**Background**

Server rooms feed each rack from a power strip fixed upright beside the rack's posts, where it takes no rack units. Our customers want a basic one: a single-phase strip with no switch and no meter, which a technician can fit alone. Surge protection wears out sooner than the rest, and today that costs them a shutdown.

**Goals**

- One IEC 60320 C20 inlet, 22 C13 outlets and 2 C19 outlets; 100 to 240 V AC, 16 A in all.
- All outlets usable at once with cord plugs 26 mm across their narrow side.
- Overload protection that is reset by hand, without tools.
- Surge protection that shows when it is spent and can be renewed while the servers run.
- Factory cost of 32 euros or less, at 20,000 a year.

**Constraints**

- At most 50 mm wide, 85 mm deep with everything that stands out, and 1200 mm long with its fixings.
- At most 2 kg.
- Fixed by M6 cage-nut screws to two cross rails beside the rack's posts, which can be set in steps of 44.45 mm. The space between and behind the rails is free.
- Hanging cords pull along the strip with up to 50 N in all.
- Plugs come out with 10 to 50 N (C13) and 15 to 60 N (C19). A hand pushes them in with up to 60 N.
- Dry rooms, 0 to 40 °C, no forced air.
- A 12 mm test finger reaches nothing live, also while the surge protection is being renewed.
- Earth makes at least 2 mm before line wherever we supply the pins. Earth path 0.1 ohm or less. Production test at 1500 V AC between live parts and earth.

We mould, stamp and assemble in house. Regular suppliers do sheet-metal work, extrusion, die casting, turning, springs, die-cut labels and films, circuit boards, cable sets, plating and painting, and catalogue electrical parts.

The designer's answer:

**Twenty-two sockets in a metre**

Length comes first. Of the 1200 mm allowed I give 40 mm at each end to the fixings. The inlet, breaker, surge unit, two C19s, a blank and the end caps take 331 mm. That leaves 789 mm, or 35.9 mm for each C13, and the plugs need 26 mm. I choose a pitch of 30 mm. The housing is then 991 mm long, and 1071 mm over its ears.

Bought outlets with screw flanges are about 50 mm long. Set along the strip, 22 of them need 1100 mm; set across it, they fill the whole permitted width. So I mould my own. A C13 with its walls measures 24.6 x 32.8 mm and lies across the strip. A C19 measures 37.6 x 30 mm and must lie along it, because only 35.4 mm is free between the housing's rails.

Wiring 66 C13 contacts one by one would spoil the cost. Instead, three copper busbars run behind each row of eleven, and the contacts are staked and soldered into notches in them. The bar is 4 x 1.2 mm, and 2.9 mm wide at the notches: 16 A / 3.48 mm² = 4.6 A/mm². One bar serves all three poles. The earth bar lies the other way round, and a rib in each C13 body blocks it if it is turned wrongly.

C13 contacts are 0.6 mm phosphor bronze and C19 contacts 0.8 mm. Each is a folded channel with two leaves, which a 2 mm pin spreads by about 0.5 mm each. I estimate 13 N and 18 N a leaf. With six leaves and friction of 0.17 to 0.45, a C13 plug holds with 13 to 35 N and a C19 plug with 18 to 49 N.

**A long channel full of short modules**

The housing carries everything and sheds the heat. Folded from 1 mm steel it would weigh about 1.4 kg and bring the strip over 2 kg. Extruded in aluminium 6063 it has a section of about 314 mm²: 314 x 991 x 2.7e-6 = 0.84 kg. The die also gives me grooves, rails and four screw ports for nothing. The ports are open at one side, so the die needs no hollow cores. Walls are 1.3 mm.

Screwing down every module would mean some sixty screws. Instead each module has two tongues, 1.6 mm thick, that slide in a 2 mm groove behind the housing's lips. A bead under each tongue hooks behind a rail, so a sideways tug on a cord cannot spread the channel.

Thirty mouldings in a line will not add up to exactly 991 mm. At 0.05 mm each they stray by 1.5 mm. Plastic outgrows aluminium by about 47e-6 per degree, which makes 1.4 mm over 30 °C. Sawing each housing to its own chain would be slow. I let the blank panel slide 4 mm either way under the last cap, with a spring between them: 91 N as fitted, 62 to 121 N over the travel. That is to keep the seams shut against tolerances, heat and hanging cords, and every housing is sawn to one length. The cap is 15 mm long, so that the blank, pushed fully in, stops short of the spring's seat.

The ears are 2.5 mm steel S355. Their slots are 1026 mm apart between centres, which suits holes 23 rack units apart (1022.35 mm), and three slots side by side let the strip shift 15 mm sideways. Say one ear takes the strip's 16 N and the cords' 50 N. The screws act 44 mm behind the flange on average, and 17.5 mm of metal is left across the slots: 66 x 44 / (17.5 x 2.5² / 6) = about 160 MPa. A 60 N plug force, 15 mm from the rack screw, adds 49 MPa.

With the inlet end down, the spring's 121 N and the 56 N of cords and chain meet at the plain cap. Its wall alone would bend at 177 x 2.5 / (28.6 x 1.5² / 6) = about 41 MPa, too much for PC-ABS that stays loaded. Two ribs behind it, which in the other cap seat the spring, bring that to about 26 MPa, in compression at their tips; I have yet to check their creep, which may call for deeper ribs. Two more run along the blank from the spring's pocket and keep its floor to about 13 MPa. The ear's foot sees 177 x 29 / (44.4 x 2.5² / 6) = about 110 MPa.

**Surge parts that wear out**

A surge board fixed inside the housing could only be changed with the strip dead. One in series with the outlets would cut the servers off when removed. So it becomes a module in parallel, plugged into a dock from the front. The varistors need up to 20 mm of height, and the module has 21 mm above its board. Sunk flush, it would push the dock's solder tails to 62.5 mm deep, through a 60 mm housing, and deepening the whole metre of aluminium for one module is waste. The box stands 13 mm proud instead.

The dock uses the C19's contacts and back, which saves two tools. Its boss and the groove round it each have two cut corners, so neither the cord plug of a C19 outlet nor a module turned round will enter. The earth pin is 3 mm longer than the others. Two captive M2.5 screws hold the module. They engage 3.2 mm of thread and lift 3.7 mm, so they come free but stay in the cover. An LED, to be fed from behind the module's fuses, will go out when one of them opens; the circuit itself is still to be designed.

For overloads I buy a 16 A thermal breaker with a push button, which needs no spare fuse. The inlet is bought too, with its earth pin 3 mm longer.

**Making and joining it**

At 20,000 a year all mouldings earn steel tools, and 440,000 C13 bodies earn a fast one. Most moulds are plain two-plate tools; windows in the groove's floor let the tool form the C13's barbs without slides. Parts that hold warm contacts are PC V0, the rest PC-ABS V0. Contacts, busbars, surge pins and ears are stamped.

Contacts go into busbars first. Eleven bodies are lined up, three busbars dropped in and the backs snapped on. The C19s, dock, inlet and breaker are built alongside, and solid 2.5 mm² wires are soldered between them. The housing gets its earth stud and an insulating liner, and the wired chain slides in from one end. Blank, spring, earth terminal, caps and ears follow; a clamp holds the last cap and ear against the spring while the screws go in. The surge module plugs in last.

**Where it stands against the brief**

- Outlets, inlet and plug room: met in number and, at 30 mm pitch, for 26 mm plugs. Inlet and breaker are rated 250 V; our outlets must still pass IEC 60320.
- Size: met; 44.4 of 50 mm wide, 73.6 of 85 mm deep over the LED, 1071 of 1200 mm long.
- Mass: met by estimate. The pieces add up to about 1.57 kg and the wires bring it near 1.6 kg, of 2 kg allowed and without varistors and fuses. That is over the 1.4 kg I set myself.
- Rack fixing: met, with the cross rails 23 steps apart. The strip cannot be screwed along an upright, because its housing reaches 58 mm behind the ears' flanges.
- Cord load: met by estimate for the ears; shut seams with the inlet end up are not shown. If one ear takes everything, 2 mm steel would see about 330 MPa against 355 MPa, a thin margin; 2.5 mm brings it to 330 x (2 / 2.5)² = about 210 MPa for some 30 g more, and two tight ears share the load. With the inlet end up, the cords pull against the spring. One of 21 N with 3 mm of travel would let them open a seam by 3 mm, or up to 6 mm where the mouldings run short. This one still pushes with 62 N at the loose end of its travel, against 50 N of cords and 6 N of chain. A spring a tenth weak would use up that margin: its tolerance and settling must be worked out, and a stronger one drawn if need be.
- Plug forces: to be tested. The corner of each contact's neck will probably set a little at the first plugging. How much is still to be calculated: below 9.8 N a leaf (C13) or 14.7 N (C19) the grip can fall short, and the neck needs widening.
- 0 to 40 °C without a fan: open. Before release I need the contacts' temperature and the breaker's derating; if it can't hold 16 A when warm, another must be chosen. The strip's own 6 W over 0.2 m² warms the housing by about 4 °C. At worst, heat and moulding errors together use 2.9 of the 4 mm take-up, which leaves 1.1 mm for the saw. A take-up of 3 mm would leave only 0.1 mm: if all thirty mouldings came out long, the blank could jam against the cap in the heat.
- Test finger: met on paper. Slots are 2.5 mm wide and the contacts' tips lie 4.6 mm behind the outlets' faces, in the dock too. To be confirmed with the finger.
- Earth first: met, 3 mm against 2 mm, on inlet and surge module.
- Earth resistance and 1500 V: to be tested. The breaker's tabs are 4.3 mm from the screw ports, and a 1.2 mm wall parts the poles in each outlet.
- Reset by hand: met. Short circuits are left to the building's breaker.
- Surge renewal and warning: renewal is met by layout; protection and warning are missed so far. The varistors, the fuses and the LED's feed have to be worked out, then tested; the model has only a bare board with its pins and LED. The outlets stay live, unprotected, once the light is out.
- Cost: not costed; parts, tools and labour have to be added up against 32 euros. Busbars, slide-in modules, one housing length and the shared C19 contact and back serve it.

I won't release the strip until the surge board has its circuit.

design.py (build123d, millimetres) builds the pieces and their assembly, and ends with product, the parts list, where each made piece names the folder of its shop programs. Its other words: bodies: what moves as one, the first standing still; joins: how the copies of a body hold; joints: a tree, each at 0 in the pose drawn; after: joints that move first; stops: copies that meet at the end of a range; couples: gears, screws, belts and cables; springs: their two ends; cables: drawn only; order: each copy with the way it comes from, and how far; show: about six seconds of the product at work; stands: false if it is held, hung or bolted down; mounted: what a wall, door or bench holds; comes_out: pulls right out; yearly: how many are made in a year; spec: the ratings, loads, sizes and flows of such a product; turn: leaves its place by turning; tools: tool points with their payload. Part 1 of 2:

FILE: design.py
"""0U rack power strip, 16 A: C20 inlet, thermal breaker, plug-in surge module, 22 C13 and 2 C19 outlets.

Pieces are built with x along the strip, y across it and z out of its face; depths count back from the face.
"""
from itertools import accumulate
from math import radians, tan

from build123d import *


# Housing
WIDTH, HOUSING_R = 44.4, 1.2
DEPTH = 60
SKIN = 1.3
WINDOW = 37.4  # between the lips
LIP, TRACK = 1.8, 2  # the lip, and the groove behind it that the modules slide in
RAIL_IN, RAIL_OUT, RAIL_H = 17.7, 18.9, 1.4  # the rail that they ride on and hook behind
PORT_Y, PORT_DEPTHS = 18.2, (34, 56)  # screw ports
PORT_D, PORT_MOUTH = 2.8, 1.5  # core of a 3.5 tapping screw
STUD_X, STUD_D = 9.5, 4  # earth stud
WASHER_T, PALM_T, BARREL_D, BARREL_END = 0.8, 1.6, 4.2, 14  # its washer and ring terminal

# Ears: slots for M6 rack screws
EAR_T, EAR_BEND = 2.5, 2
EAR_L, EAR_W, EAR_R = 40, 43, 4
EAR_SLOT_L, EAR_SLOT_W, EAR_SLOT_X, EAR_SLOT_PITCH = 23, 8.5, 17.5, 15
EAR_HOLE, EAR_NECK = 3.9, 6
EAR_WASHER_T = 0.5  # toothed washers under the end screws bond the ears

# Mouldings
WALL, DRAFT, ROOT_R = 1.5, 0.6, 0.5
PLATE_W, SEAM = 36.8, 0.5
PLATE_T = 2
TONGUE_IN, TONGUE_OUT, TONGUE_T = 15.8, 20.6, 1.6
BEAD_W, BEAD_H = 1.4, 1.2  # behind the rails: each module ties the housing's walls together
LEAD_IN = 0.8  # at the ends of tongues and beads
BETWEEN_RAILS = 2 * RAIL_IN - 0.6
BRACE_T, BRACE_DEPTH, BRACE_OFF = 1.2, 8, 2.5  # cross ribs under caps and carriers
CAP_WALL_W, CAP_WALL_DEPTH = 28.6, 14
RIB_PITCH, RIBS = 2.5, 6
FIELD_X, FIELD_W = 3, 34  # sunk field of the blank
FIELD_DEEP, RECESS = 2.2, 0.5  # its depth, and that of a C13's sunk corners

# Modules, from the left
PLAIN_CAP_L, INLET_L, BREAKER_L, SURGE_L, C13_PITCH, C19_L, BLANK_L = 17, 37, 21, 60, 30, 60, 61
PER_ROW = 11
ROW_L, RIBBED_CAP_L = PER_ROW * C13_PITCH, RIBS * RIB_PITCH
LENGTHS = (PLAIN_CAP_L, INLET_L, BREAKER_L, SURGE_L, ROW_L, C19_L, ROW_L, C19_L, BLANK_L, RIBBED_CAP_L)
LENGTH = sum(LENGTHS)
MIDDLES = [end - length / 2 for end, length in zip(accumulate(LENGTHS), LENGTHS)]
INLET_X, BREAKER_X, SURGE_X = MIDDLES[1:4]
ROW_XS, C19_XS, BLANK_X = MIDDLES[4:7:2], MIDDLES[5:8:2], sum(LENGTHS[:8])
ROW_STEPS = [(k - (PER_ROW - 1) / 2) * C13_PITCH for k in range(PER_ROW)]
LINER_L, LINER_W, LINER_R, LINER_T = LENGTH - 60, 28, 2, 0.25

TAKE_UP, LAP = 4, 4.5  # travel each way; overlap as drawn
SPRING_D, SPRING_WIRE, SPRING_COILS, SPRING_FREE = 8, 1.4, 16, 45.5  # 91 N as drawn, 62 to 121 over the travel
POCKET_L, POCKET_W, SEAT_L = 24, 9, 4  # its pocket under the blank and its seat in the cap
SPRING_L = RIBBED_CAP_L - WALL - LAP + POCKET_L

# C13 outlet, IEC 60320 sheet F; outlines are x, y, corner radius, cut corner
C13_BOSS, C13_GROOVE = (15.8, 23, 3.3, 5.5), (21.6, 29.8, 4.5, 6)
C13_DEEP = 18
C13_POLES = [(-2, -7), (-2, 7), (2, 0)]  # line, neutral, earth
C13_SLOTS = [(5.2, 2.5)] * 3
C13_CORNER = [(13, 16.5), (13, 9.2), (5.7, 16.5)]  # sunk corner of the face

# C19 outlet, IEC 60320 sheet J
C19_BOSS, C19_GROOVE = (28, 20, 3.5, 0), (34.6, 27, 4, 0)
C19_DEEP, C19_PROUD = 20, 2
C19_POLES = [(6.5, -4), (-6.5, -4), (0, 4)]  # line, neutral, earth
C19_SLOTS = [(6.7, 2.5), (6.7, 2.5), (7.4, 2.5)]
C19_FLANGE = (43, 35.6, 2.5)
SNAP_W, SNAP_L, SNAP_SLIT, SNAP_BARB = 8, 13, 1.2, 0.8
CUTOUT_PLAY = 0.15

# Inside an outlet
PARTITION = 1.2  # between the poles
CHAMBER_WALL, WINDOW_W = 1.4, 1.5  # wall of the boss; windows over the barbs
HOOK_W, HOOK_L, HOOK_BARB, HOOK_NOSE = 9, 9, 1.1, 2  # hooks that hold the back
BACK_RIM, BACK_PLAY, CATCH_L, C19_BACK_L = 1.5, 0.2, 12, 37

# Contacts: strip, width of a leaf, neck from leaf to fold, then the corners (y, z) of a leaf's middle line: root, throat, tip.
# A plug's 2 mm pin spreads each leaf by 0.5, with 13 N in a C13 and 18 N in a C19; they are drawn free, in the dock too
# The tips lie 4.6 behind the outlet's face, which a finger can touch
C13_CONTACT = (0.6, 5, 0.8, [(1.8, 6), (0.65, 12.7), (1.75, 14.7)])
C19_CONTACT = (0.8, 5.6, 0.6, [(2.4, 6), (0.7, 14.1), (2.15, 16.7)])
CHANNEL_H, NECK_R = 4.5, 0.5  # the folded channel that ties the leaves together
CHANNEL_BEND, LEAF_BEND = 2, 4  # inside radii in thicknesses
TENON_W, TENON_HEAD = 3, (3.8, 0.9, 0.5)  # two hold a C13 contact in notches of its busbar, staked and soldered
NOTCH_PLAY, NOTCH_R = 0.1, 0.3
TAIL_L, TAIL_R = 12, 1  # solder tail of a C19 contact, as wide as a leaf
EYE_D, TAIL_EYE_L, TAIL_EYE_DEPTH = 2, 4.4, 8.3  # takes two solid 2.5 mm2 wires, 1.8 across
BUS_W, BUS_T, BUS_BEND, BUS_TAB, BUS_EYE_DEPTH = 4, 1.2, 1.5, 12, 9
BUS_PLAY = 0.8  # between a bent tab and the row's end: the plastic grows more than the copper
BUS_END = ROW_L / 2 + BUS_PLAY + BUS_T / 2  # middle of the bent tab
NOTCH_XS = [step + C13_POLES[0][0] for step in ROW_STEPS]
NOTCH_L, BUS_WAIST = TENON_W + 2 * NOTCH_PLAY, 2 * C13_CONTACT[3][0][0] - C13_CONTACT[0] - NOTCH_PLAY
C13_GAP = BUS_T + TENON_HEAD[2]  # between a body and the floor of its back

# Inlet, IEC 60320 C20
INLET_FLANGE, INLET_RECESS = (27, 35.5, 1), (21, 29, 2)
INLET_BODY, INLET_PROUD, INLET_DEEP, INLET_BEHIND = (24.6, 32.2, 2), 2.5, 20.5, 20
INLET_POLES = [(-y, -x) for x, y in C19_POLES]
INLET_PIN = (2, 6)
INLET_PIN_L, EARTH_LEAD = 15, 3  # earth makes first
TAB, TAB_L, TAB_EYE = (0.8, 6.3), 9, (4.8, 2.4)  # solder tab; the wires are hooked through its eye

# Breaker
BREAKER_CASE, BREAKER_DEEP, BREAKER_TAB_Y = (14, 29, 1.5), 30, 8
NECK_D, NUT_D, NUT_RING, BUTTON_D = 11, 17.5, 13, 7  # neck M11 x 1
NECK_H, NECK_FLAT, NUT_H = 5.5, 4.8, 3.5
BUTTON_H, BUTTON_L, TRIP = 8, 10, 3

# Surge module
BOX, BOX_EDGE = (40, 31, 2), 1.2
BOX_H, MODULE_PLAY = 13, 0.3
LED_AT, LED_D = (9.8, 5.3), 3
LED_PITCH = 2.54
SCREW_X, SCREW_HEAD, SCREW_D = 25.5, 4.5, 2.5
SCREW_SEAT, SCREW_L, SCREW_PITCH, SCREW_BOSS = 1.9, 12, 0.45, 7.4
GUIDE_D, GUIDE_DEPTH, GUIDE_POCKET = 4.8, 5.6, 5.6  # a spigot of the cover keeps each screw upright, in a pocket of the dock
CLIP_DEPTH, CLIP_GROOVE, CLIP_T = 9.8, 1.9, 0.5
INSERT_DEPTH, INSERT_D, INSERT_L, INSERT_CONE = 10.7, 3.5, 4, 0.8
DECK = PLATE_T + TONGUE_T  # the dock's deck, on which the module is screwed down
BOARD, BOARD_T, BOARD_DEPTH = (36.4, 27.4, 1), 1.6, 9.5  # 21 free above it, for varistors of 20 at most
POSTS, POST = (33, 25.4), (1.2, 2.3)  # spacing and section of the posts that trap the board
CUP_FLOOR, DOCK_FACE, SHROUD_L = 14.1, 16, 17
DOCK_BOSS, DOCK_GROOVE = (*C19_BOSS[:3], 4), (*C19_GROOVE[:3], 6)  # cut corners: it fits one way round, and neither C19 nor C20
BOSS_LEAD, SHROUD_LEAD = 1.5, 0.6  # the two chamfers that find each other
DOCK_POLES = [(-x, y) for x, y in C19_POLES]  # line, neutral, earth
BLADE_W, BLADE_T, BLADE_L, BLADE_R = 4, 1.5, 13.5, 0.2
SHOULDER_W, LEG_W, LEG_L, LEG_HOLE, LED_HOLE = 5.4, 2.3, 2.8, 2.9, 0.9

ON_FLOOR = (Align.CENTER, Align.CENTER, Align.MIN)
HANGING = (Align.CENTER, Align.CENTER, Align.MAX)


def drafted(sketch, z0, z1, end_r=0, angle=DRAFT):
    """Extrudes a sketch from z0 to z1, narrowing on the way so that it leaves the mould; end_r rounds the far end."""
    plane = Plane.XY.offset(z0)
    prisms = []
    for face in sketch.faces():
        with BuildPart() as prism:
            with BuildSketch(plane):
                add(face)
            extrude(amount=z1 - z0)
            draft(prism.faces().filter_by(Axis.Z, reverse=True), plane, angle if z1 > z0 else -angle)
            if end_r:
                fillet(prism.edges().filter_by_position(Axis.Z, z1 - 0.01, z1 + 0.01), end_r)
        prisms.append(prism.solid())
    return Part(prisms)


def outline(x, y, radius, cut=0, grow=0):
    """A rounded rectangle; with cut, its two +x corners are cut off, which keys a C13."""
    with BuildSketch() as shape:
        Rectangle(x + 2 * grow, y + 2 * grow)
        if cut:
            chamfer(shape.vertices().group_by(Axis.X)[-1], cut + 2 * grow * tan(radians(22.5)))
        fillet(shape.vertices().group_by(Axis.X)[0] if cut else shape.vertices(), radius + grow)
    return shape.sketch


def make_housing():
    inner = WIDTH / 2 - SKIN
    port = PORT_D + 2 * SKIN
    with BuildPart() as housing:
        with BuildSketch(Plane.YZ) as section:
            with Locations((0, -DEPTH / 2)):
                RectangleRounded(WIDTH, DEPTH, HOUSING_R)
            with Locations((0, -LIP - TRACK)):
                Rectangle(WINDOW, LIP + TRACK, align=(Align.CENTER, Align.MIN), mode=Mode.SUBTRACT)
                Rectangle(2 * inner, TRACK, align=(Align.CENTER, Align.MIN), mode=Mode.SUBTRACT)
                with GridLocations(inner + RAIL_OUT, 0, 2, 1):
                    Rectangle(inner - RAIL_OUT, RAIL_H, align=(Align.CENTER, Align.MAX), mode=Mode.SUBTRACT)
            with Locations((0, SKIN - DEPTH)):
                Rectangle(2 * RAIL_IN, DEPTH, align=(Align.CENTER, Align.MIN), mode=Mode.SUBTRACT)
                Rectangle(2 * inner, DEPTH - 2 * SKIN - LIP - TRACK - RAIL_H, align=(Align.CENTER, Align.MIN), mode=Mode.SUBTRACT)
            with Locations(*[(side * PORT_Y, -depth) for side in (-1, 1) for depth in PORT_DEPTHS]):
                Rectangle(port, port)
                Circle(PORT_D / 2, mode=Mode.SUBTRACT)
            with Locations(*[(0, -depth) for depth in PORT_DEPTHS]):
                Rectangle(2 * PORT_Y, PORT_MOUTH, mode=Mode.SUBTRACT)
            fillet([corner for corner in section.vertices() if abs(corner.X) < inner + 0.01], 0.4)
        extrude(amount=LENGTH)
        with Locations((STUD_X, 0, -DEPTH)):
            Cylinder(STUD_D / 2, SKIN, align=ON_FLOOR, mode=Mode.SUBTRACT)
    return housing.part


def make_liner():
    with BuildPart() as liner:
        with BuildSketch():
            RectangleRounded(LINER_L, LINER_W, LINER_R)
        extrude(amount=LINER_T)
    return liner.part


def make_ear():
    bend = EAR_BEND + EAR_T
    with BuildPart() as ear:
        with BuildSketch(Plane.XZ):
            with BuildLine():
                FilletPolyline((EAR_T / 2, -EAR_NECK), (EAR_T / 2, -EAR_T / 2), (EAR_L, -EAR_T / 2), radius=bend - EAR_T / 2)
            trace(line_width=EAR_T)
        extrude(amount=EAR_W / 2, both=True)
        fillet(ear.edges().filter_by(Axis.Z).group_by(Axis.X)[-1], EAR_R)
        with BuildSketch():
            with Locations((EAR_SLOT_X, 0)), GridLocations(0, EAR_SLOT_PITCH, 1, 3):
                SlotOverall(EAR_SLOT_L, EAR_SLOT_W)
        extrude(amount=-EAR_T, mode=Mode.SUBTRACT)
        with BuildSketch(Plane.YZ) as foot:  # closes the housing's end
            with Locations((0, -(DEPTH + EAR_NECK) / 2)):
                Rectangle(WIDTH, DEPTH - EAR_NECK)
            fillet(foot.vertices().group_by(Axis.Y)[0], HOUSING_R)
            chamfer(foot.vertices().group_by(Axis.Y)[-1], (WIDTH - EAR_W) / 2)
            with Locations(*[(side * PORT_Y, -depth) for side in (-1, 1) for depth in PORT_DEPTHS]):
                Circle(EAR_HOLE / 2, mode=Mode.SUBTRACT)
        extrude(amount=EAR_T)
    return ear.part


def tongue_ramps(length):
    """What is taken off under the ends of both tongues, where they meet the rails."""
    with BuildPart() as ramps:
        with BuildSketch(Plane.XZ.offset(BETWEEN_RAILS / 2)):
            with Locations((0, -DECK)), GridLocations(length, 0, 2, 1):
                RegularPolygon(LEAD_IN, 4)
        extrude(amount=TONGUE_OUT - BETWEEN_RAILS / 2)
        mirror(about=Plane.XZ)
    return ramps.part


def make_tongues(length):
    """The two edges of a module that run in the housing."""
    with BuildPart() as tongues:
        with BuildSketch(Plane.XY.offset(-PLATE_T)) as tongue:
            with Locations((0, TONGUE_IN)):
                Rectangle(length, TONGUE_OUT - TONGUE_IN, align=(Align.CENTER, Align.MIN))
            chamfer(tongue.vertices().group_by(Axis.Y)[-1], LEAD_IN)
        extrude(amount=-TONGUE_T)
        with BuildSketch(Plane.XY.offset(-DECK)) as bead:
            with Locations((0, TONGUE_OUT)):
                Rectangle(length - 2 * LEAD_IN, BEAD_W, align=(Align.CENTER, Align.MAX))
            chamfer(bead.vertices().group_by(Axis.Y)[0], LEAD_IN)
        extrude(amount=-BEAD_H)
        mirror(about=Plane.XZ)
        add(tongue_ramps(length), mode=Mode.SUBTRACT)
    return tongues.part


def make_plate(length, braces=()):
    """The face of a module; braces are the places of its cross ribs."""
    with BuildPart() as plate:
        Box(length, PLATE_W, PLATE_T, align=HANGING)
        chamfer(plate.edges().group_by(Axis.Z)[-1], SEAM)
        add(make_tongues(length))
        roots = plate.edges().filter_by(Axis.X).group_by(Axis.Z)[2].sort_by(Axis.Y)[1:-1]
        fillet(roots, SEAM / 2)
        for x in braces:
            with Locations((x, 0)):
                add(drafted(outline(BRACE_T, BETWEEN_RAILS, ROOT_R / 2), -PLATE_T, -BRACE_DEPTH))
    return plate.part


def make_cap(length, grooves, braces=()):
    """Its outer end lies at x = 0; the wall there bears on the ear's foot."""
    with BuildPart() as cap:
        with Locations((length / 2, 0)):
            add(make_plate(length, braces))
        with BuildSketch(Plane.XZ):
            with Locations(*[(RIB_PITCH * (k + 1), 0) for k in range(grooves)]):
                RegularPolygon(SEAM, 4)
        extrude(amount=PLATE_W / 2, both=True, mode=Mode.SUBTRACT)
        with BuildSketch(mode=Mode.PRIVATE) as wall:
            Rectangle(WALL, CAP_WALL_W, align=(Align.MIN, Align.CENTER))
        add(drafted(wall.sketch, -PLATE_T, -CAP_WALL_DEPTH))
        with Locations(((WALL + SEAT_L) / 2, 0)):  # ribs stiffen the wall, and seat the spring in the ribbed cap
            add(drafted(pair(SEAT_L, WALL, POCKET_W + WALL), -PLATE_T, -CAP_WALL_DEPTH))
    return cap.part


def make_plain_cap():
    return make_cap(PLAIN_CAP_L, 1, [0])


def make_ribbed_cap():
    with BuildPart() as cap:
        add(make_cap(RIBBED_CAP_L, RIBS - 1))
        with Locations((RIBBED_CAP_L, 0, -PLATE_T)):  # room for the blank's field
            Box(2 * (LAP + TAKE_UP + SEAM), FIELD_W + 2 * BACK_PLAY, TONGUE_T, align=HANGING, mode=Mode.SUBTRACT)
    return cap.part


def make_blank_panel():
    """Its left end lies at x = 0."""
    rim, end = BLANK_L - TAKE_UP, BLANK_L + LAP
    with BuildPart() as blank:
        with Locations((rim / 2, 0)):
            add(make_plate(rim))
        with Locations((end, 0, -PLATE_T)):
            Box(end - FIELD_X + WALL, FIELD_W, TONGUE_T, align=(Align.MAX, Align.CENTER, Align.MAX))
        with Locations((end, 0)):
            Box(end - FIELD_X, FIELD_W, FIELD_DEEP, align=(Align.MAX, Align.CENTER, Align.MAX), mode=Mode.SUBTRACT)
        with Locations((rim / 2, 0)):  # ribs spread the spring's push along the blank
            add(drafted(pair(rim - 2 * FIELD_X, BRACE_T, POCKET_W), -DECK, -DECK - POCKET_W))
        with Locations((end - (POCKET_L + WALL) / 2, 0)):
            add(drafted(outline(POCKET_L + WALL, POCKET_W + 2 * BRACE_T, ROOT_R), -DECK, -DECK - POCKET_W - WALL))
        with Locations(Location((end, 0, -DECK - POCKET_W / 2), (0, 90, 0))):
            add(drafted(outline(POCKET_W, POCKET_W, ROOT_R), 0, -POCKET_L), mode=Mode.SUBTRACT)
    return blank.part


def make_spring():
    return make_ring(SPRING_D, SPRING_D - 2 * SPRING_WIRE, SPRING_L)


def make_carrier(length, cutout, unit_l=0):
    """A plate with a cut-out, braced on both sides of a unit that is unit_l long."""
    brace = unit_l / 2 + BRACE_OFF
    with BuildPart() as carrier:
        add(make_plate(length, (-brace, brace) if unit_l else ()))
        with BuildSketch():
            add(cutout)
        extrude(amount=-DECK, mode=Mode.SUBTRACT)
    return carrier.part


def make_inlet_carrier():
    return make_carrier(INLET_L, outline(*INLET_BODY, grow=CUTOUT_PLAY), INLET_BODY[0])


def make_c19_carrier():
    return make_carrier(C19_L, outline(*C19_GROOVE, grow=WALL + CUTOUT_PLAY), C19_GROOVE[0] + 2 * WALL)


def neck_outline(grow=0):
    """The breaker's neck; the flat keeps it from turning."""
    with BuildSketch() as neck:
        Circle(NECK_D / 2 + grow)
        split(bisect_by=Plane.XZ.offset(NECK_FLAT + grow), keep=Keep.BOTTOM)
    return neck.sketch


def make_breaker_carrier():
    return make_carrier(BREAKER_L, neck_outline(CUTOUT_PLAY), BREAKER_CASE[0])


def pair(x, y, apart):
    """Two rectangles, either side of the x axis."""
    with BuildSketch() as both:
        with GridLocations(0, apart, 1, 2):
            Rectangle(x, y)
    return both.sketch


def hook_y(groove, deep):
    """The inside of an outlet's wall where its hooks begin."""
    return groove[1] / 2 - (deep + WALL) * tan(radians(DRAFT))


def hook_windows(groove, deep):
    """Windows in the groove's floor, through which the mould forms the barbs."""
    reach = drafted(outline(*groove), 0, -deep - WALL - HOOK_L)
    return reach & drafted(pair(HOOK_W + 2 * BACK_PLAY, 2 * WINDOW_W, 2 * hook_y(groove, deep)), -deep, -deep - WALL - HOOK_L)


def make_socket(boss, groove, deep, poles, slots, partitions, stops, lead=0):
    """A groove for the plug's shroud round a hollow boss, with one chamber for each contact and two hooks for the back.

    partitions and stops are x, y, length, width; a stop hangs from the roof and ends just above a contact's channel.
    """
    back, hook = deep + WALL, hook_y(groove, deep)
    with BuildPart() as socket:
        add(drafted(outline(*groove, grow=WALL), 0, -back))
        add(drafted(outline(*groove), 0, -deep), mode=Mode.SUBTRACT)
        add(drafted(outline(*boss), -deep, 0, 0 if lead else ROOT_R))
        if lead:
            chamfer(socket.faces().group_by(Axis.Z)[-1].sort_by(SortBy.AREA)[-1].edges(), lead)
        with BuildSketch(mode=Mode.PRIVATE) as chambers:
            add(outline(*boss, grow=-CHAMBER_WALL))
            for x, y, length, width in partitions:
                with Locations((x, y)):
                    Rectangle(length, width, mode=Mode.SUBTRACT)
            offset(amount=-ROOT_R)  # in and out again rounds the corners
            offset(amount=ROOT_R)
        add(drafted(chambers.sketch, -back, -WALL, ROOT_R / 2), mode=Mode.SUBTRACT)
        for x, y, length, width in stops:
            with Locations((x, y)):
                add(drafted(outline(length, width, ROOT_R / 2), -WALL, CHANNEL_H + BACK_PLAY - back))
        with BuildSketch(mode=Mode.PRIVATE) as mouths:
            for pole, slot in zip(poles, slots):
                with Locations(pole):
                    Rectangle(*slot)
        add(drafted(mouths.sketch, 0, -WALL, angle=4), mode=Mode.SUBTRACT)
        add(drafted(pair(HOOK_W, WALL + HOOK_BARB, 2 * hook + WALL - HOOK_BARB), -back, -back - HOOK_L - HOOK_NOSE))
        add(hook_windows(groove, deep), mode=Mode.SUBTRACT)
        with BuildSketch(Plane.YZ):  # lead-in of both barbs
            with Locations((0, -back - HOOK_L - HOOK_NOSE)):
                Trapezoid(2 * (hook + BACK_PLAY), HOOK_NOSE, 60, align=(Align.CENTER, Align.MIN))
        extrude(amount=HOOK_W, both=True, mode=Mode.SUBTRACT)
    return socket.part

def make_c13_body():
    partitions = [(0, y / 2, C13_BOSS[0], PARTITION) for _, y in C13_POLES[:2]]
    key = (-C13_POLES[2][0], 0, PARTITION, C13_POLES[1][1])  # stands in the way of an earth busbar that is turned round
    with BuildPart() as body:
        add(make_carrier(C13_PITCH, outline(*C13_GROOVE, grow=WALL / 3)))
        add(make_socket(C13_BOSS, C13_GROOVE, C13_DEEP, C13_POLES, C13_SLOTS, partitions, [key]))
        with BuildSketch():
            Polygon(*C13_CORNER[::-1], align=None)
            mirror(about=Plane.XZ)
        extrude(amount=RECESS, both=True, mode=Mode.SUBTRACT)
    return body.part


def fold_side(x):
    """The side of a C19 pole on which its contact is folded."""
    return 1 if x > 0 else -1

def make_c19_socket(boss=C19_BOSS, groove=C19_GROOVE, lead=0):
    """Two ribs guide each contact's channel, and a third takes the plug's pull on it."""
    length, width = boss[:2]
    strip, leaf, neck, ((wall, _), *_) = C19_CONTACT
    room, fold = wall + strip / 2 + BACK_PLAY, leaf / 2 + neck
    partitions, stops = [(0, 0, length, PARTITION), (0, -width / 2, PARTITION, width)], []
    for x, y in C19_POLES:
        side, row = fold_side(x), fold_side(y)
        for near, far in ((0, abs(y) - room), (abs(y) + room, width)):
            partitions.append((x + side * (fold + BACK_PLAY), row * (near + far) / 2, PARTITION, far - near))
        near, far = abs(x) + fold + 2 * BACK_PLAY, (length - CHAMBER_WALL) / 2
        stops.append((side * (near + far) / 2, y, far - near, WALL))
    with BuildPart() as socket:
        add(make_socket(boss, groove, C19_DEEP, C19_POLES, C19_SLOTS, partitions, stops, lead))
        with Locations((0, 0, -C19_DEEP - WALL)):  # reaches between the back's ribs, and lengthens the creepage to earth
            Box(length, PARTITION, WALL, align=HANGING)
    return socket.part


def make_c19_body():
    wall = C19_GROOVE[0] / 2 + WALL
    catch = C19_PROUD + PLATE_T + BACK_PLAY
    with BuildPart() as body:
        with BuildSketch():
            add(outline(*C19_FLANGE))
        extrude(amount=-C19_PROUD)
        fillet(body.edges().group_by(Axis.Z)[-1], 0.8)
        with BuildSketch():
            add(outline(*C19_GROOVE, grow=WALL / 3))
        extrude(amount=-C19_PROUD, mode=Mode.SUBTRACT)
        add(make_c19_socket())
        chamfer(body.faces().filter_by(Plane.XY).group_by(Axis.Z)[-1].sort_by(SortBy.AREA)[-1].inner_wires()[0].edges(), SEAM)
        with BuildSketch(Plane.YZ.offset(-wall), Plane.YZ.offset(wall)):  # a slit frees a snap tongue in each end wall
            with Locations((0, -C19_PROUD)):
                Rectangle(SNAP_W + 2 * SNAP_SLIT, SNAP_L + SNAP_SLIT, align=(Align.CENTER, Align.MAX))
            with Locations((0, -C19_PROUD - SNAP_SLIT)):
                Rectangle(SNAP_W, SNAP_L, align=(Align.CENTER, Align.MAX), mode=Mode.SUBTRACT)
        extrude(amount=2 * WALL, both=True, mode=Mode.SUBTRACT)
        with BuildSketch(Plane.XZ):
            Polygon((wall - 0.5, -catch - 5), (wall + SNAP_BARB, -catch - 0.5), (wall + SNAP_BARB, -catch), (wall - 0.5, -catch), align=None)
            mirror(about=Plane.YZ)
        extrude(amount=SNAP_W / 2, both=True)
    return body.part


def make_back(length, hook, gap, ribs, slots=()):
    """Closes an outlet from behind; ribs (y, width) run along it, gap high. z = 0 is the body's underside."""
    edge = hook - BACK_PLAY
    with BuildPart() as back:
        with BuildSketch(Plane.XY.offset(-gap)):
            RectangleRounded(length, 2 * (edge + BACK_RIM), 1)
            add(pair(HOOK_W + 2 * BACK_PLAY, BACK_RIM, 2 * edge + BACK_RIM), mode=Mode.SUBTRACT)
        extrude(amount=-WALL)
        for y, width in ribs:
            with Locations((0, y)):
                Box(length, width, gap, align=HANGING)
        for x, y, slot_l, slot_w in slots:
            with Locations((x, y)):
                Box(slot_l, slot_w, gap + WALL, align=HANGING, mode=Mode.SUBTRACT)
        add(drafted(pair(CATCH_L, WALL, 2 * edge - WALL), -gap - WALL, BACK_PLAY - HOOK_L))  # the hooks catch on these walls
    return back.part


def make_c13_back():
    """The ribs stand between the busbars; the tenons' heads rest on the floor."""
    pitch = C13_POLES[1][1]
    ribs = [(k * pitch, pitch - BUS_W - SEAM) for k in (-1.5, -0.5, 0.5, 1.5)]
    return make_back(C13_PITCH - BACK_PLAY, hook_y(C13_GROOVE, C13_DEEP), C13_GAP, ribs)


def make_c19_back():
    """The contacts' walls stand on the ribs, and each tail fills a slot."""
    strip, leaf, _, ((wall, _), *_) = C19_CONTACT
    width = strip + 2 * BACK_PLAY
    ribs = [(y + side * wall, width) for _, y in C19_POLES[1:] for side in (-1, 1)]
    slots = [(x, y - fold_side(x) * wall, leaf + 2 * BACK_PLAY, width) for x, y in C19_POLES]
    return make_back(C19_BACK_L, hook_y(C19_GROOVE, C19_DEEP), WALL, ribs, slots)


def make_leaves(strip, width, neck, corners):
    """A channel, folded on the +x side, whose walls run on as two spring leaves, flared to lead the pin in."""
    wall, radius = corners[0][0], (CHANNEL_BEND + 0.5) * strip
    web = width / 2 + neck + radius
    with BuildPart() as leaves:
        with BuildSketch(Plane.YZ):
            with BuildLine():
                FilletPolyline((wall, 0), *corners, radius=(LEAF_BEND + 0.5) * strip)
            trace(line_width=strip)
        extrude(amount=width / 2, both=True)
        mirror(about=Plane.XZ)
        with BuildSketch():
            with BuildLine():
                FilletPolyline((width / 2, -wall), (web, -wall), (web, wall), (width / 2, wall), radius=radius)
            trace(line_width=strip)
        extrude(amount=CHANNEL_H)
        fillet([edge for edge in leaves.edges().filter_by(Axis.Y) if abs(edge.center().X - width / 2) + abs(edge.center().Z - CHANNEL_H) < 0.01], NECK_R)
    return leaves.part


def make_c13_blank(tenon_l):
    """A C13 contact before its tenons are staked."""
    strip, _, _, ((wall, _), *_) = C13_CONTACT
    with BuildPart() as contact:
        add(make_leaves(*C13_CONTACT))
        with GridLocations(0, 2 * wall, 1, 2):
            Box(TENON_W, strip, tenon_l, align=HANGING)
    return contact.part


def make_c13_contact():
    strip, _, _, ((wall, _), *_) = C13_CONTACT
    with BuildPart() as contact:
        add(make_c13_blank(BUS_T))
        with Locations((0, 0, -BUS_T)), GridLocations(0, 2 * wall + strip - TENON_HEAD[1], 1, 2):
            Box(*TENON_HEAD, align=HANGING)
    return contact.part


def make_c19_contact():
    strip, width, _, ((wall, _), *_) = C19_CONTACT
    with BuildPart() as contact:
        add(make_leaves(*C19_CONTACT))
        with BuildSketch(Plane.XZ.offset(wall)) as tail:
            Rectangle(width, TAIL_L, align=(Align.CENTER, Align.MAX))
            fillet(tail.vertices().group_by(Axis.Y)[0], TAIL_R)
            with Locations((0, -TAIL_EYE_DEPTH)):
                SlotOverall(TAIL_EYE_L, EYE_D, rotation=90, mode=Mode.SUBTRACT)
        extrude(amount=strip / 2, both=True)
    return contact.part


def make_busbar():
    """The bent ends hook over the row's outer backs and take the wires."""
    with BuildPart() as bus:
        with BuildSketch(Plane.XZ):
            with BuildLine():
                FilletPolyline((-BUS_END, -BUS_TAB), (-BUS_END, -BUS_T / 2), (BUS_END, -BUS_T / 2), (BUS_END, -BUS_TAB), radius=BUS_BEND + BUS_T / 2)
            trace(line_width=BUS_T)
        extrude(amount=BUS_W / 2, both=True)
        with BuildSketch(Plane.YZ):
            with Locations((0, -BUS_EYE_DEPTH)):
                Circle(EYE_D / 2)
        extrude(amount=ROW_L, both=True, mode=Mode.SUBTRACT)
        with BuildSketch():
            with Locations(*[(x, 0) for x in NOTCH_XS]), GridLocations(0, BUS_WAIST + BUS_W, 1, 2):
                RectangleRounded(NOTCH_L, BUS_W, NOTCH_R)
        extrude(amount=-BUS_T, mode=Mode.SUBTRACT)
    return bus.part


def at_screws(d):
    with BuildSketch() as circles:
        with GridLocations(2 * SCREW_X, 0, 2, 1):
            Circle(d / 2)
    return circles.sketch


def make_surge_dock():
    """A well for the module's cup, and below it a keyed socket with the contacts and back of a C19."""
    underside = -DOCK_FACE - WALL
    with BuildPart() as dock:
        add(make_tongues(SURGE_L))
        with Locations((0, 0, -DECK)):
            Box(SURGE_L, BETWEEN_RAILS, WALL, align=HANGING)
        add(drafted(outline(*BOX, grow=MODULE_PLAY + WALL), -DECK, underside))
        add(drafted(at_screws(SCREW_BOSS + 0.8), -DECK, underside))
        add(drafted(outline(*BOX, grow=MODULE_PLAY), -DECK, -DOCK_FACE, ROOT_R), mode=Mode.SUBTRACT)
        with BuildSketch(Plane.XY.offset(underside)):
            add(outline(*DOCK_GROOVE, grow=WALL / 3))
        extrude(amount=WALL, mode=Mode.SUBTRACT)
        with Locations((0, 0, -DOCK_FACE)):
            add(make_c19_socket(DOCK_BOSS, DOCK_GROOVE, BOSS_LEAD))
        with Locations((0, 0, -INSERT_DEPTH)), GridLocations(2 * SCREW_X, 0, 2, 1):  # cones lead the clips into the pockets and the screws into the inserts
            Cone(INSERT_D / 2, GUIDE_POCKET / 2 - 0.1, INSERT_CONE, align=ON_FLOOR, mode=Mode.SUBTRACT)
            with Locations((0, 0, INSERT_DEPTH - DECK)):
                Cone(GUIDE_POCKET / 2 - SEAM, GUIDE_POCKET / 2 + SEAM, 2 * SEAM, align=HANGING, mode=Mode.SUBTRACT)
        add(drafted(at_screws(GUIDE_POCKET), -DECK, INSERT_CONE - INSERT_DEPTH), mode=Mode.SUBTRACT)
        add(drafted(at_screws(INSERT_D), -INSERT_DEPTH, -DOCK_FACE), mode=Mode.SUBTRACT)
    return dock.part


def make_surge_cover():
    with BuildPart() as cover:
        Box(SURGE_L - 2 * MODULE_PLAY, PLATE_W - MODULE_PLAY, PLATE_T, align=HANGING)
        chamfer(cover.edges().group_by(Axis.Z)[-1], SEAM)
        add(drafted(outline(*BOX), 0, BOX_H, BOX_EDGE))
        fillet(cover.faces().filter_by(Plane.XY).sort_by(Axis.Z)[1].inner_wires()[0].edges(), ROOT_R)
        with BuildSketch(Plane.XY.offset(-PLATE_T)):
            add(at_screws(SCREW_BOSS))
            with GridLocations(BOX[0] + BACK_PLAY + SCREW_BOSS / 2, 0, 2, 1):  # these noses centre the cup lengthwise
                Rectangle(SCREW_BOSS / 2, 2 * WALL)
        extrude(amount=PLATE_T - DECK)
        add(drafted(at_screws(GUIDE_D), -DECK, -GUIDE_DEPTH))
        with BuildSketch(mode=Mode.PRIVATE) as hollow:
            add(outline(*BOX, grow=-WALL))
            with GridLocations(POSTS[0], POSTS[1] + 1, 2, 2):
                Rectangle(POST[0], POST[1] + 1, mode=Mode.SUBTRACT)
        add(drafted(hollow.sketch, -PLATE_T, BOX_H - WALL), mode=Mode.SUBTRACT)
        with BuildSketch(mode=Mode.PRIVATE) as posts:  # they centre the cup across and hold the board down
            with GridLocations(*POSTS, 2, 2):
                Rectangle(*POST)
        add(drafted(posts.sketch, -PLATE_T, -BOARD_DEPTH))
        with GridLocations(2 * SCREW_X, 0, 2, 1):
            CounterBoreHole(SCREW_D / 2 + 0.1, SCREW_HEAD / 2 + 0.15, SCREW_SEAT)
        with Locations((*LED_AT, BOX_H)):
            CounterSinkHole(LED_D / 2 + 0.1, LED_D / 2 + 0.7, WALL, 90)
    return cover.part


def make_surge_cup():
    """Carries the board; its shroud guards the pins and finds the dock's boss before they touch."""
    under_board, underside = -BOARD_DEPTH - BOARD_T, -CUP_FLOOR - WALL
    with BuildPart() as cup:
        add(drafted(outline(*BOX), -PLATE_T, underside))
        chamfer(cup.edges().group_by(Axis.Z)[0], 0.8)
        add(drafted(outline(*BOX, grow=-WALL), -PLATE_T, -CUP_FLOOR, ROOT_R / 2), mode=Mode.SUBTRACT)
        with Locations((0, 0, -CUP_FLOOR)), GridLocations(POSTS[0], POSTS[1] + 1, 2, 2):
            Box(POST[0], POST[1] + 1, CUP_FLOOR + under_board, align=ON_FLOOR)
        add(drafted(outline(*DOCK_BOSS, grow=MODULE_PLAY + WALL), underside, underside - SHROUD_L))
        add(drafted(outline(*DOCK_BOSS, grow=MODULE_PLAY), underside - SHROUD_L, underside, ROOT_R), mode=Mode.SUBTRACT)
        chamfer(cup.faces().sort_by(Axis.Z)[0].inner_wires()[0].edges(), SHROUD_LEAD)
        with Locations(*[(x, y, -CUP_FLOOR) for x, y in DOCK_POLES]):
            Box(BLADE_W + 2 * BACK_PLAY, BLADE_T + 2 * BACK_PLAY, WALL, align=HANGING, mode=Mode.SUBTRACT)
    return cup.part


def make_surge_board():
    with BuildPart() as board:
        with BuildSketch():
            add(outline(*BOARD))
            with Locations(*DOCK_POLES):
                Circle(LEG_HOLE / 2, mode=Mode.SUBTRACT)
            with Locations(LED_AT), GridLocations(LED_PITCH, 0, 2, 1):
                Circle(LED_HOLE / 2, mode=Mode.SUBTRACT)
        extrude(amount=BOARD_T)
    return board.part


def blade_outline(length):
    """Leg, shoulder and blade of a surge pin; y = 0 lies under the board."""
    shoulder = CUP_FLOOR - BOARD_DEPTH - BOARD_T
    tip = shoulder + length
    half = [(BLADE_W / 2 - 0.8, -tip), (BLADE_W / 2, 1.5 - tip), (BLADE_W / 2, -shoulder), (SHOULDER_W / 2, -shoulder), (SHOULDER_W / 2, 0), (LEG_W / 2, 0), (LEG_W / 2, LEG_L)]
    return half + [(-x, y) for x, y in half[::-1]]


def make_surge_pin(length=BLADE_L):
    with BuildPart() as pin:
        with BuildSketch(Plane.XZ) as blank:
            Polygon(*blade_outline(length), align=None)
            fillet(blank.vertices(), BLADE_R)
        extrude(amount=BLADE_T / 2, both=True)
    return pin.part


def make_surge_earth_pin():
    return make_surge_pin(BLADE_L + EARTH_LEAD)


# Bought parts


def make_led():
    """On its stand-off; z = 0 is the top of the board."""
    height = BOARD_DEPTH + BOX_H + 0.6
    with BuildPart() as led:
        Cylinder(LED_D / 2, height, align=ON_FLOOR)
        fillet(led.edges().sort_by(Axis.Z)[-1], LED_D / 2 - 0.2)
        Cylinder(LED_D / 2 + 0.4, height - 4.2, align=ON_FLOOR)
        with GridLocations(LED_PITCH, 0, 2, 1):
            Box(0.5, 0.5, BOARD_T + 1.2, align=HANGING)
    return led.part


def make_solder_tab():
    with BuildPart() as tab:
        with BuildSketch(Plane.YZ):
            Rectangle(TAB[1], TAB_L, align=(Align.CENTER, Align.MAX))
            with Locations((0, -TAB_L / 2)):
                SlotOverall(*TAB_EYE, rotation=90, mode=Mode.SUBTRACT)
        extrude(amount=TAB[0] / 2, both=True)
    return tab.part


def make_inlet():
    side = INLET_BODY[0] / 2
    with BuildPart() as inlet:
        with BuildSketch():
            add(outline(*INLET_FLANGE))
        extrude(amount=INLET_PROUD)
        chamfer(inlet.edges().group_by(Axis.Z)[-1], 0.4)
        with BuildSketch():
            add(outline(*INLET_BODY))
        extrude(amount=-INLET_BEHIND)
        with BuildSketch(Plane.XZ):  # snaps behind the carrier
            Polygon((side - 0.5, -PLATE_T - 7), (side + SNAP_BARB, -PLATE_T - 0.1), (side - 0.5, -PLATE_T - 0.1), align=None)
            mirror(about=Plane.YZ)
        extrude(amount=SNAP_W / 2, both=True)
        with BuildSketch(Plane.XY.offset(INLET_PROUD)):
            add(outline(*INLET_RECESS))
        extrude(amount=-INLET_DEEP, mode=Mode.SUBTRACT)
        with Locations(*INLET_POLES):
            Box(*INLET_PIN, INLET_BEHIND, align=HANGING, mode=Mode.SUBTRACT)
    return inlet.part


def make_inlet_pin(length):
    with BuildPart() as pin:
        with Locations((0, 0, -INLET_BEHIND)):
            Box(*INLET_PIN, INLET_BEHIND + INLET_PROUD - INLET_DEEP + length, align=ON_FLOOR)
            chamfer(pin.edges().group_by(Axis.Z)[-1], 0.5)
            add(make_solder_tab())
    return pin.part


def make_breaker():
    with BuildPart() as breaker:
        with BuildSketch(Plane.XY.offset(-PLATE_T)):
            add(outline(*BREAKER_CASE))
        extrude(amount=-BREAKER_DEEP)
        with BuildSketch(Plane.XY.offset(-PLATE_T)):
            add(neck_outline())
        extrude(amount=PLATE_T + NECK_H)
        with Locations((0, 0, BUTTON_H - BUTTON_L)):
            Cylinder(BUTTON_D / 2 + 0.1, BUTTON_L, align=ON_FLOOR, mode=Mode.SUBTRACT)
        with Locations((0, 0, -PLATE_T - BREAKER_DEEP)), GridLocations(0, 2 * BREAKER_TAB_Y, 1, 2):
            add(make_solder_tab())
    return breaker.part


def make_breaker_nut():
    with BuildPart() as nut:
        Cylinder(NUT_D / 2, NUT_H, align=ON_FLOOR)
        fillet(nut.edges().sort_by(Axis.Z)[-1], 1.2)
        with Locations((0, 0, NUT_H)):
            CounterBoreHole(NECK_D / 2, NUT_RING / 2, RECESS)
    return nut.part


def make_reset_button():
    with BuildPart() as button:
        with Locations((0, 0, BUTTON_H)):
            Cylinder(BUTTON_D / 2, BUTTON_L, align=HANGING)
        fillet(button.edges().sort_by(Axis.Z)[-1], 1)
    return button.part


def make_pan_screw(d, length, head_d, head_h, point):
    with BuildPart() as screw:
        Cylinder(head_d / 2, head_h, align=ON_FLOOR)
        fillet(screw.edges().sort_by(Axis.Z)[-1], 0.5 * head_h)
        Cylinder(d / 2, length, align=HANGING)
        chamfer(screw.edges().sort_by(Axis.Z)[0], point)
        with BuildSketch(Plane.XY.offset(head_h)):  # cross recess
            Rectangle(0.55 * head_d, 0.15 * head_d)
            Rectangle(0.15 * head_d, 0.55 * head_d)
        extrude(amount=-0.6 * head_h, mode=Mode.SUBTRACT)
    return screw.part


def make_captive_screw():
    with BuildPart() as screw:
        add(make_pan_screw(SCREW_D, SCREW_L, SCREW_HEAD, 1.7, 0.45))
        with BuildSketch(Plane.XY.offset(SCREW_SEAT - CLIP_DEPTH)):
            Circle(SCREW_D / 2)
            Circle(CLIP_GROOVE / 2, mode=Mode.SUBTRACT)
        extrude(amount=CLIP_T + 0.05, mode=Mode.SUBTRACT)
    return screw.part


def make_ring(outside, bore, height):
    with BuildPart() as ring:
        Cylinder(outside / 2, height, align=ON_FLOOR)
        Hole(bore / 2)
    return ring.part


def make_insert():
    with BuildPart() as brass:
        Cylinder(INSERT_D / 2, INSERT_L, align=HANGING)
        Hole(SCREW_D / 2)
    return brass.part


def make_clip():
    with BuildPart() as clip:
        add(make_ring(4.5, CLIP_GROOVE, CLIP_T))
        Box(4.5, 1.6, CLIP_T, align=(Align.MIN, Align.CENTER, Align.MIN), mode=Mode.SUBTRACT)
    return clip.part


def make_earth_stud():
    with BuildPart() as stud:
        Cylinder(STUD_D / 2, 10, align=ON_FLOOR)
        chamfer(stud.edges().sort_by(Axis.Z)[-1], 0.45)
    return stud.part


def make_toothed_washer(outside, bore, height):
    with BuildPart() as washer:
        add(make_ring(outside, bore, height))
        with PolarLocations(outside / 2, 11):
            Box(1.8, 0.6, height, align=ON_FLOOR, mode=Mode.SUBTRACT)
    return washer.part


def make_earth_terminal():
    with BuildPart() as lug:
        add(make_ring(8, 4.3, PALM_T))
        with Locations((2.5, 0)):
            Box(5, 3.4, PALM_T, align=(Align.MIN, Align.CENTER, Align.MIN))
        with BuildSketch(Plane.YZ.offset(BARREL_END)):
            with Locations((0, BARREL_D / 2 - 0.1)):
                Circle(BARREL_D / 2)
                Circle(1.3, mode=Mode.SUBTRACT)
        extrude(amount=-7)
    return lug.part


def make_earth_nut():
    with BuildPart() as nut:
        with BuildSketch():
            RegularPolygon(3.5, 6, major_radius=False)
            Circle(STUD_D / 2, mode=Mode.SUBTRACT)
        extrude(amount=5)
    return nut.part


# Places: the strip lies on its side, face toward -y


def at(x, y=0, z=0, turn=0):
    return Pos(0, 0, WIDTH / 2) * Rot(90, 0, 0) * Pos(x, y, z) * Rot(0, 0, turn)


def spot(x, y, z):
    return [x, -z, WIDTH / 2 + y]


C13_XS = [row + step for row in ROW_XS for step in ROW_STEPS]
C13_BACK = -C13_DEEP - WALL
SOCKETS = [(x, C19_PROUD - C19_DEEP - WALL, C19_POLES) for x in C19_XS] + [(SURGE_X, -DOCK_FACE - C19_DEEP - WALL, DOCK_POLES)]  # x, z of their backs
SCREW_XS = [SURGE_X - SCREW_X, SURGE_X + SCREW_X]
ENDS = [at(0, turn=180), at(LENGTH)]

PORTS = [end * Pos(EAR_T, side * PORT_Y, -depth) * Rot(0, 90, 0) for end in ENDS for side in (-1, 1) for depth in PORT_DEPTHS]
BUS_TURNS = (0, 0, 180)  # the earth busbar lies the other way round
SPRING_X, SPRING_Z = LENGTH - WALL - SPRING_L, -DECK - POCKET_W / 2
FLOOR = SKIN - DEPTH

if __name__ == "__main__":
    ear, end_screw, ear_washer = make_ear(), make_pan_screw(3.5, 13, 6.6, 2.9, 1), make_toothed_washer(7, 3.7, EAR_WASHER_T)
    c13_body, c13_contact, c13_back, busbar = make_c13_body(), make_c13_contact(), make_c13_back(), make_busbar()
    c19_carrier, c19_body, c19_contact, c19_back = make_c19_carrier(), make_c19_body(), make_c19_contact(), make_c19_back()
    inlet_pin, surge_pin = make_inlet_pin(INLET_PIN_L), make_surge_pin()
    captive_screw, clip, brass_insert = make_captive_screw(), make_clip(), make_insert()
    under_board = -BOARD_DEPTH - BOARD_T
    assembly = Compound(children=[
        at(0) * make_housing(),  # Housing-1
        at(LENGTH / 2, 0, FLOOR) * make_liner(),  # Liner-1
        *[end * ear for end in ENDS],  # Ear
        *[port * ear_washer for port in PORTS],  # Ear washer
        *[port * Pos(0, 0, EAR_WASHER_T) * end_screw for port in PORTS],  # End screw
        at(0) * make_plain_cap(),  # Plain cap-1
        at(LENGTH, turn=180) * make_ribbed_cap(),  # Ribbed cap-1
        at(BLANK_X) * make_blank_panel(),  # Blank panel-1
        at(SPRING_X, 0, SPRING_Z) * Rot(0, 90, 0) * make_spring(),  # Spring-1
        at(INLET_X) * make_inlet_carrier(),  # Inlet carrier-1
        at(INLET_X) * make_inlet(),  # Inlet-1
        *[at(INLET_X + x, y) * inlet_pin for x, y in INLET_POLES[:2]],  # Inlet pin
        at(INLET_X + INLET_POLES[2][0]) * make_inlet_pin(INLET_PIN_L + EARTH_LEAD),  # Inlet earth pin-1
        at(BREAKER_X) * make_breaker_carrier(),  # Breaker carrier-1
        at(BREAKER_X) * make_breaker(),  # Breaker-1
        at(BREAKER_X) * make_breaker_nut(),  # Breaker nut-1
        at(BREAKER_X) * make_reset_button(),  # Reset button-1
        at(SURGE_X) * make_surge_dock(),  # Surge dock-1
        *[at(x, 0, -INSERT_DEPTH) * brass_insert for x in SCREW_XS],  # Insert
        at(SURGE_X) * make_surge_cover(),  # Surge cover-1
        at(SURGE_X) * make_surge_cup(),  # Surge cup-1
        at(SURGE_X, 0, under_board) * make_surge_board(),  # Surge board-1
        *[at(SURGE_X + x, y, under_board) * surge_pin for x, y in DOCK_POLES[:2]],  # Surge pin
        at(SURGE_X, DOCK_POLES[2][1], under_board) * make_surge_earth_pin(),  # Surge earth pin-1
        at(SURGE_X + LED_AT[0], LED_AT[1], -BOARD_DEPTH) * make_led(),  # LED-1
        *[at(x, 0, -SCREW_SEAT) * captive_screw for x in SCREW_XS],  # Captive screw
        *[at(x, 0, -CLIP_DEPTH, 90) * clip for x in SCREW_XS],  # Clip
        *[at(x) * c13_body for x in C13_XS],  # C13 body
        *[at(x, 0, C13_BACK) * c13_back for x in C13_XS],  # C13 back
        *[at(row, y, C13_BACK, turn) * busbar for row in ROW_XS for (_, y), turn in zip(C13_POLES, BUS_TURNS)],  # Busbar
        *[at(row + step + x, y, C13_BACK, turn) * c13_contact for row in ROW_XS for (x, y), turn in zip(C13_POLES, BUS_TURNS) for step in ROW_STEPS],  # C13 contact
        *[at(x) * c19_carrier for x in C19_XS],  # C19 carrier
        *[at(x, 0, C19_PROUD) * c19_body for x in C19_XS],  # C19 body
        *[at(x, 0, z) * c19_back for x, z, _ in SOCKETS],  # C19 back
        *[at(middle + x, y, z, 90 - 90 * fold_side(x)) * c19_contact for middle, z, poles in SOCKETS for x, y in poles],  # C19 contact
        at(STUD_X, 0, -DEPTH) * make_earth_stud(),  # Earth stud-1
        at(STUD_X, 0, FLOOR) * make_toothed_washer(8, 4.3, WASHER_T),  # Toothed washer-1
        at(STUD_X, 0, FLOOR + WASHER_T) * make_earth_terminal(),  # Earth terminal-1
        at(STUD_X, 0, FLOOR + WASHER_T + PALM_T) * make_earth_nut(),  # Earth nut-1
    ])


# Link wires, solid 2.5 mm2, each hooked through its terminal's eye and soldered
# The housing's bond is fine-stranded 2.5 mm2, crimped in the ring terminal
# Earth is green and yellow, and each joint has a shrink sleeve


def wire(colour, start, leaves, *way):
    """From a terminal, by free points, to a terminal; leaves and the last item are its directions there."""
    *points, arrives = start, *way
    headings = [leaves, *[tuple(Vector(b) - Vector(a)) for a, b in zip(points, points[2:])], arrives]
    return {"d": 3.4, "finish": f"{colour} plastic",
            "through": [["frame", spot(*point), [x, -z, y]] for point, (x, y, z) in zip(points, (Vector(h).normalized() for h in headings))]}


def tail_eye(socket, pole, side):
    """The wire that arrives from the left (side -1) takes the upper half of the eye, the one that leaves the lower."""
    middle, back, poles = SOCKETS[socket]
    (x, y), (_, width, _, ((wall, _), *_)) = poles[pole], C19_CONTACT
    return middle + x + side * width / 2, y - fold_side(x) * wall, back - TAIL_EYE_DEPTH - side * (TAIL_EYE_L - EYE_D) / 2


def bus_tab(row, pole, side):
    return ROW_XS[row] + side * BUS_END, C13_POLES[pole][1], C13_BACK - BUS_TAB


def inlet_tab(pole):
    return INLET_X + INLET_POLES[pole][0], INLET_POLES[pole][1], -INLET_BEHIND - TAB_L


def breaker_tab(side):
    return BREAKER_X, side * BREAKER_TAB_Y, -PLATE_T - BREAKER_DEEP - TAB_L


LINE, NEUTRAL, EARTH = 0, 1, 2
RIGHT, OUT, IN = (1, 0, 0), (0, 0, 1), (0, 0, -1)
WIRES = [
    wire("brown", inlet_tab(LINE), IN, (BREAKER_X - 12, -8, -50), breaker_tab(-1), OUT),
    wire("brown", breaker_tab(1), IN, (SURGE_X - 28, 3, -51), tail_eye(2, LINE, -1), RIGHT),
    wire("blue", inlet_tab(NEUTRAL), IN, (BREAKER_X - 10, 1, -40), (BREAKER_X + 8, -1, -41), (SURGE_X - 14, -6.5, -44), tail_eye(2, NEUTRAL, -1), RIGHT),
    wire("green", inlet_tab(EARTH), IN, (INLET_X + 4, 4, -44), (BREAKER_X, 14, -47), (SURGE_X - 16, 7, -45), tail_eye(2, EARTH, -1), RIGHT),
    wire("green", inlet_tab(EARTH), IN, (INLET_X + 4, -3, -47), (STUD_X + BARREL_END, 0, FLOOR + WASHER_T + BARREL_D / 2), (-1, 0, 0)),  # the bond
    wire("brown", tail_eye(2, LINE, 1), RIGHT, (SURGE_X + 12, -2, -45), (SURGE_X + 24, -6, -41), bus_tab(0, LINE, -1), OUT),
    wire("blue", tail_eye(2, NEUTRAL, 1), RIGHT, (SURGE_X + 19, -3, -52), (SURGE_X + 27, 6, -47), bus_tab(0, NEUTRAL, -1), OUT),
    wire("green", tail_eye(2, EARTH, 1), RIGHT, (SURGE_X + 15, 5, -45), (SURGE_X + 24, 1, -41), bus_tab(0, EARTH, -1), OUT),
]
for k, x in enumerate(C19_XS):
    WIRES += [wire("brown", bus_tab(k, LINE, 1), IN, (x - 19, -7, -39), (x - 7, -6.5, -29), tail_eye(k, LINE, -1), RIGHT),
              wire("blue", bus_tab(k, NEUTRAL, 1), IN, (x - 23, 5, -37), (x - 16, -1, -29), tail_eye(k, NEUTRAL, -1), RIGHT),
              wire("green", bus_tab(k, EARTH, 1), IN, (x - 21, 1, -44), (x - 10, 6, -32), tail_eye(k, EARTH, -1), RIGHT)]
WIRES += [wire("brown", tail_eye(0, LINE, 1), RIGHT, (C19_XS[0] + 22, -7, -37), bus_tab(1, LINE, -1), OUT),
          wire("blue", tail_eye(0, NEUTRAL, 1), RIGHT, (C19_XS[0] + 8, -1, -35), (C19_XS[0] + 21, 6, -45), bus_tab(1, NEUTRAL, -1), OUT),
          wire("green", tail_eye(0, EARTH, 1), RIGHT, (C19_XS[0] + 14, 5, -31), (C19_XS[0] + 23, 1, -37), bus_tab(1, EARTH, -1), OUT)]

# The product


def copies(name, count, first=1):
    return [f"{name}-{k}" for k in range(first, first + count)]


def made(names, material, finish, **more):
    return {name: {"folder": name.lower().replace(" ", "_"), "material": material, "finish": finish, **more} for name in names}


def put(names, way=None, travel=None):
    """A step of assembly; way is given along, across and out of the strip."""
    step = {"put": [names] if isinstance(names, str) else names}
    return {**step, "from": [way[0], -way[2], way[1]], "travel": travel} if way else step


def row_contacts(bus):
    return copies("C13 contact", PER_ROW, bus * PER_ROW + 1)


def row_steps(row):
    """The bodies are lined up in a jig, three busbars with their contacts go in, and the backs snap on."""
    combs = [{"group": f"comb {bus + 1}", "steps": [put(f"Busbar-{bus + 1}"), put(row_contacts(bus), OUT, 20)]} for bus in range(3 * row, 3 * row + 3)]
    first = row * PER_ROW + 1
    bodies = copies("C13 body", PER_ROW, first)
    return [*combs, {"group": f"row {row + 1}", "steps": [
        put(bodies[0]), *[put(body, RIGHT, 10) for body in bodies[1:]],
        *[put(f"@{comb['group']}", IN, 30) for comb in combs],
        *[put(back, IN, 20) for back in copies("C13 back", PER_ROW, first)]]}]


def socket_steps(k):
    return [put(copies("C19 contact", 3, 3 * k + 1), IN, 30), put(f"C19 back-{k + 1}", IN, 20)]


LEFT = (-1, 0, 0)
BLACK, POWDER = "#37373c plastic", "#403f44 paint"
SHELLS = ["Plain cap", "Ribbed cap", "Blank panel", "Inlet carrier", "Breaker carrier", "C19 carrier", "Surge cover", "Surge cup"]
INSULATORS = ["C13 body", "C13 back", "C19 body", "C19 back", "Surge dock"]  # they carry the warm contacts
INLET = "IEC 60320 C20 appliance inlet, 16 A 250 V, snap-in, 2 mm panel, solder tabs with eyes"
BREAKER = "thermal circuit breaker 16 A 250 V, push to reset, M11 neck, solder tabs with eyes"
INLET_PARTS = ["Inlet-1", *copies("Inlet pin", 2), "Inlet earth pin-1"]
SURGE_PINS = [*copies("Surge pin", 2), "Surge earth pin-1"]
SCREW_LIFT = CLIP_DEPTH - CLIP_T - GUIDE_DEPTH  # until the clip meets the cover
UNSCREWED = round(360 * SCREW_LIFT / SCREW_PITCH)
PULL, SIDES = 45, ("left", "right")
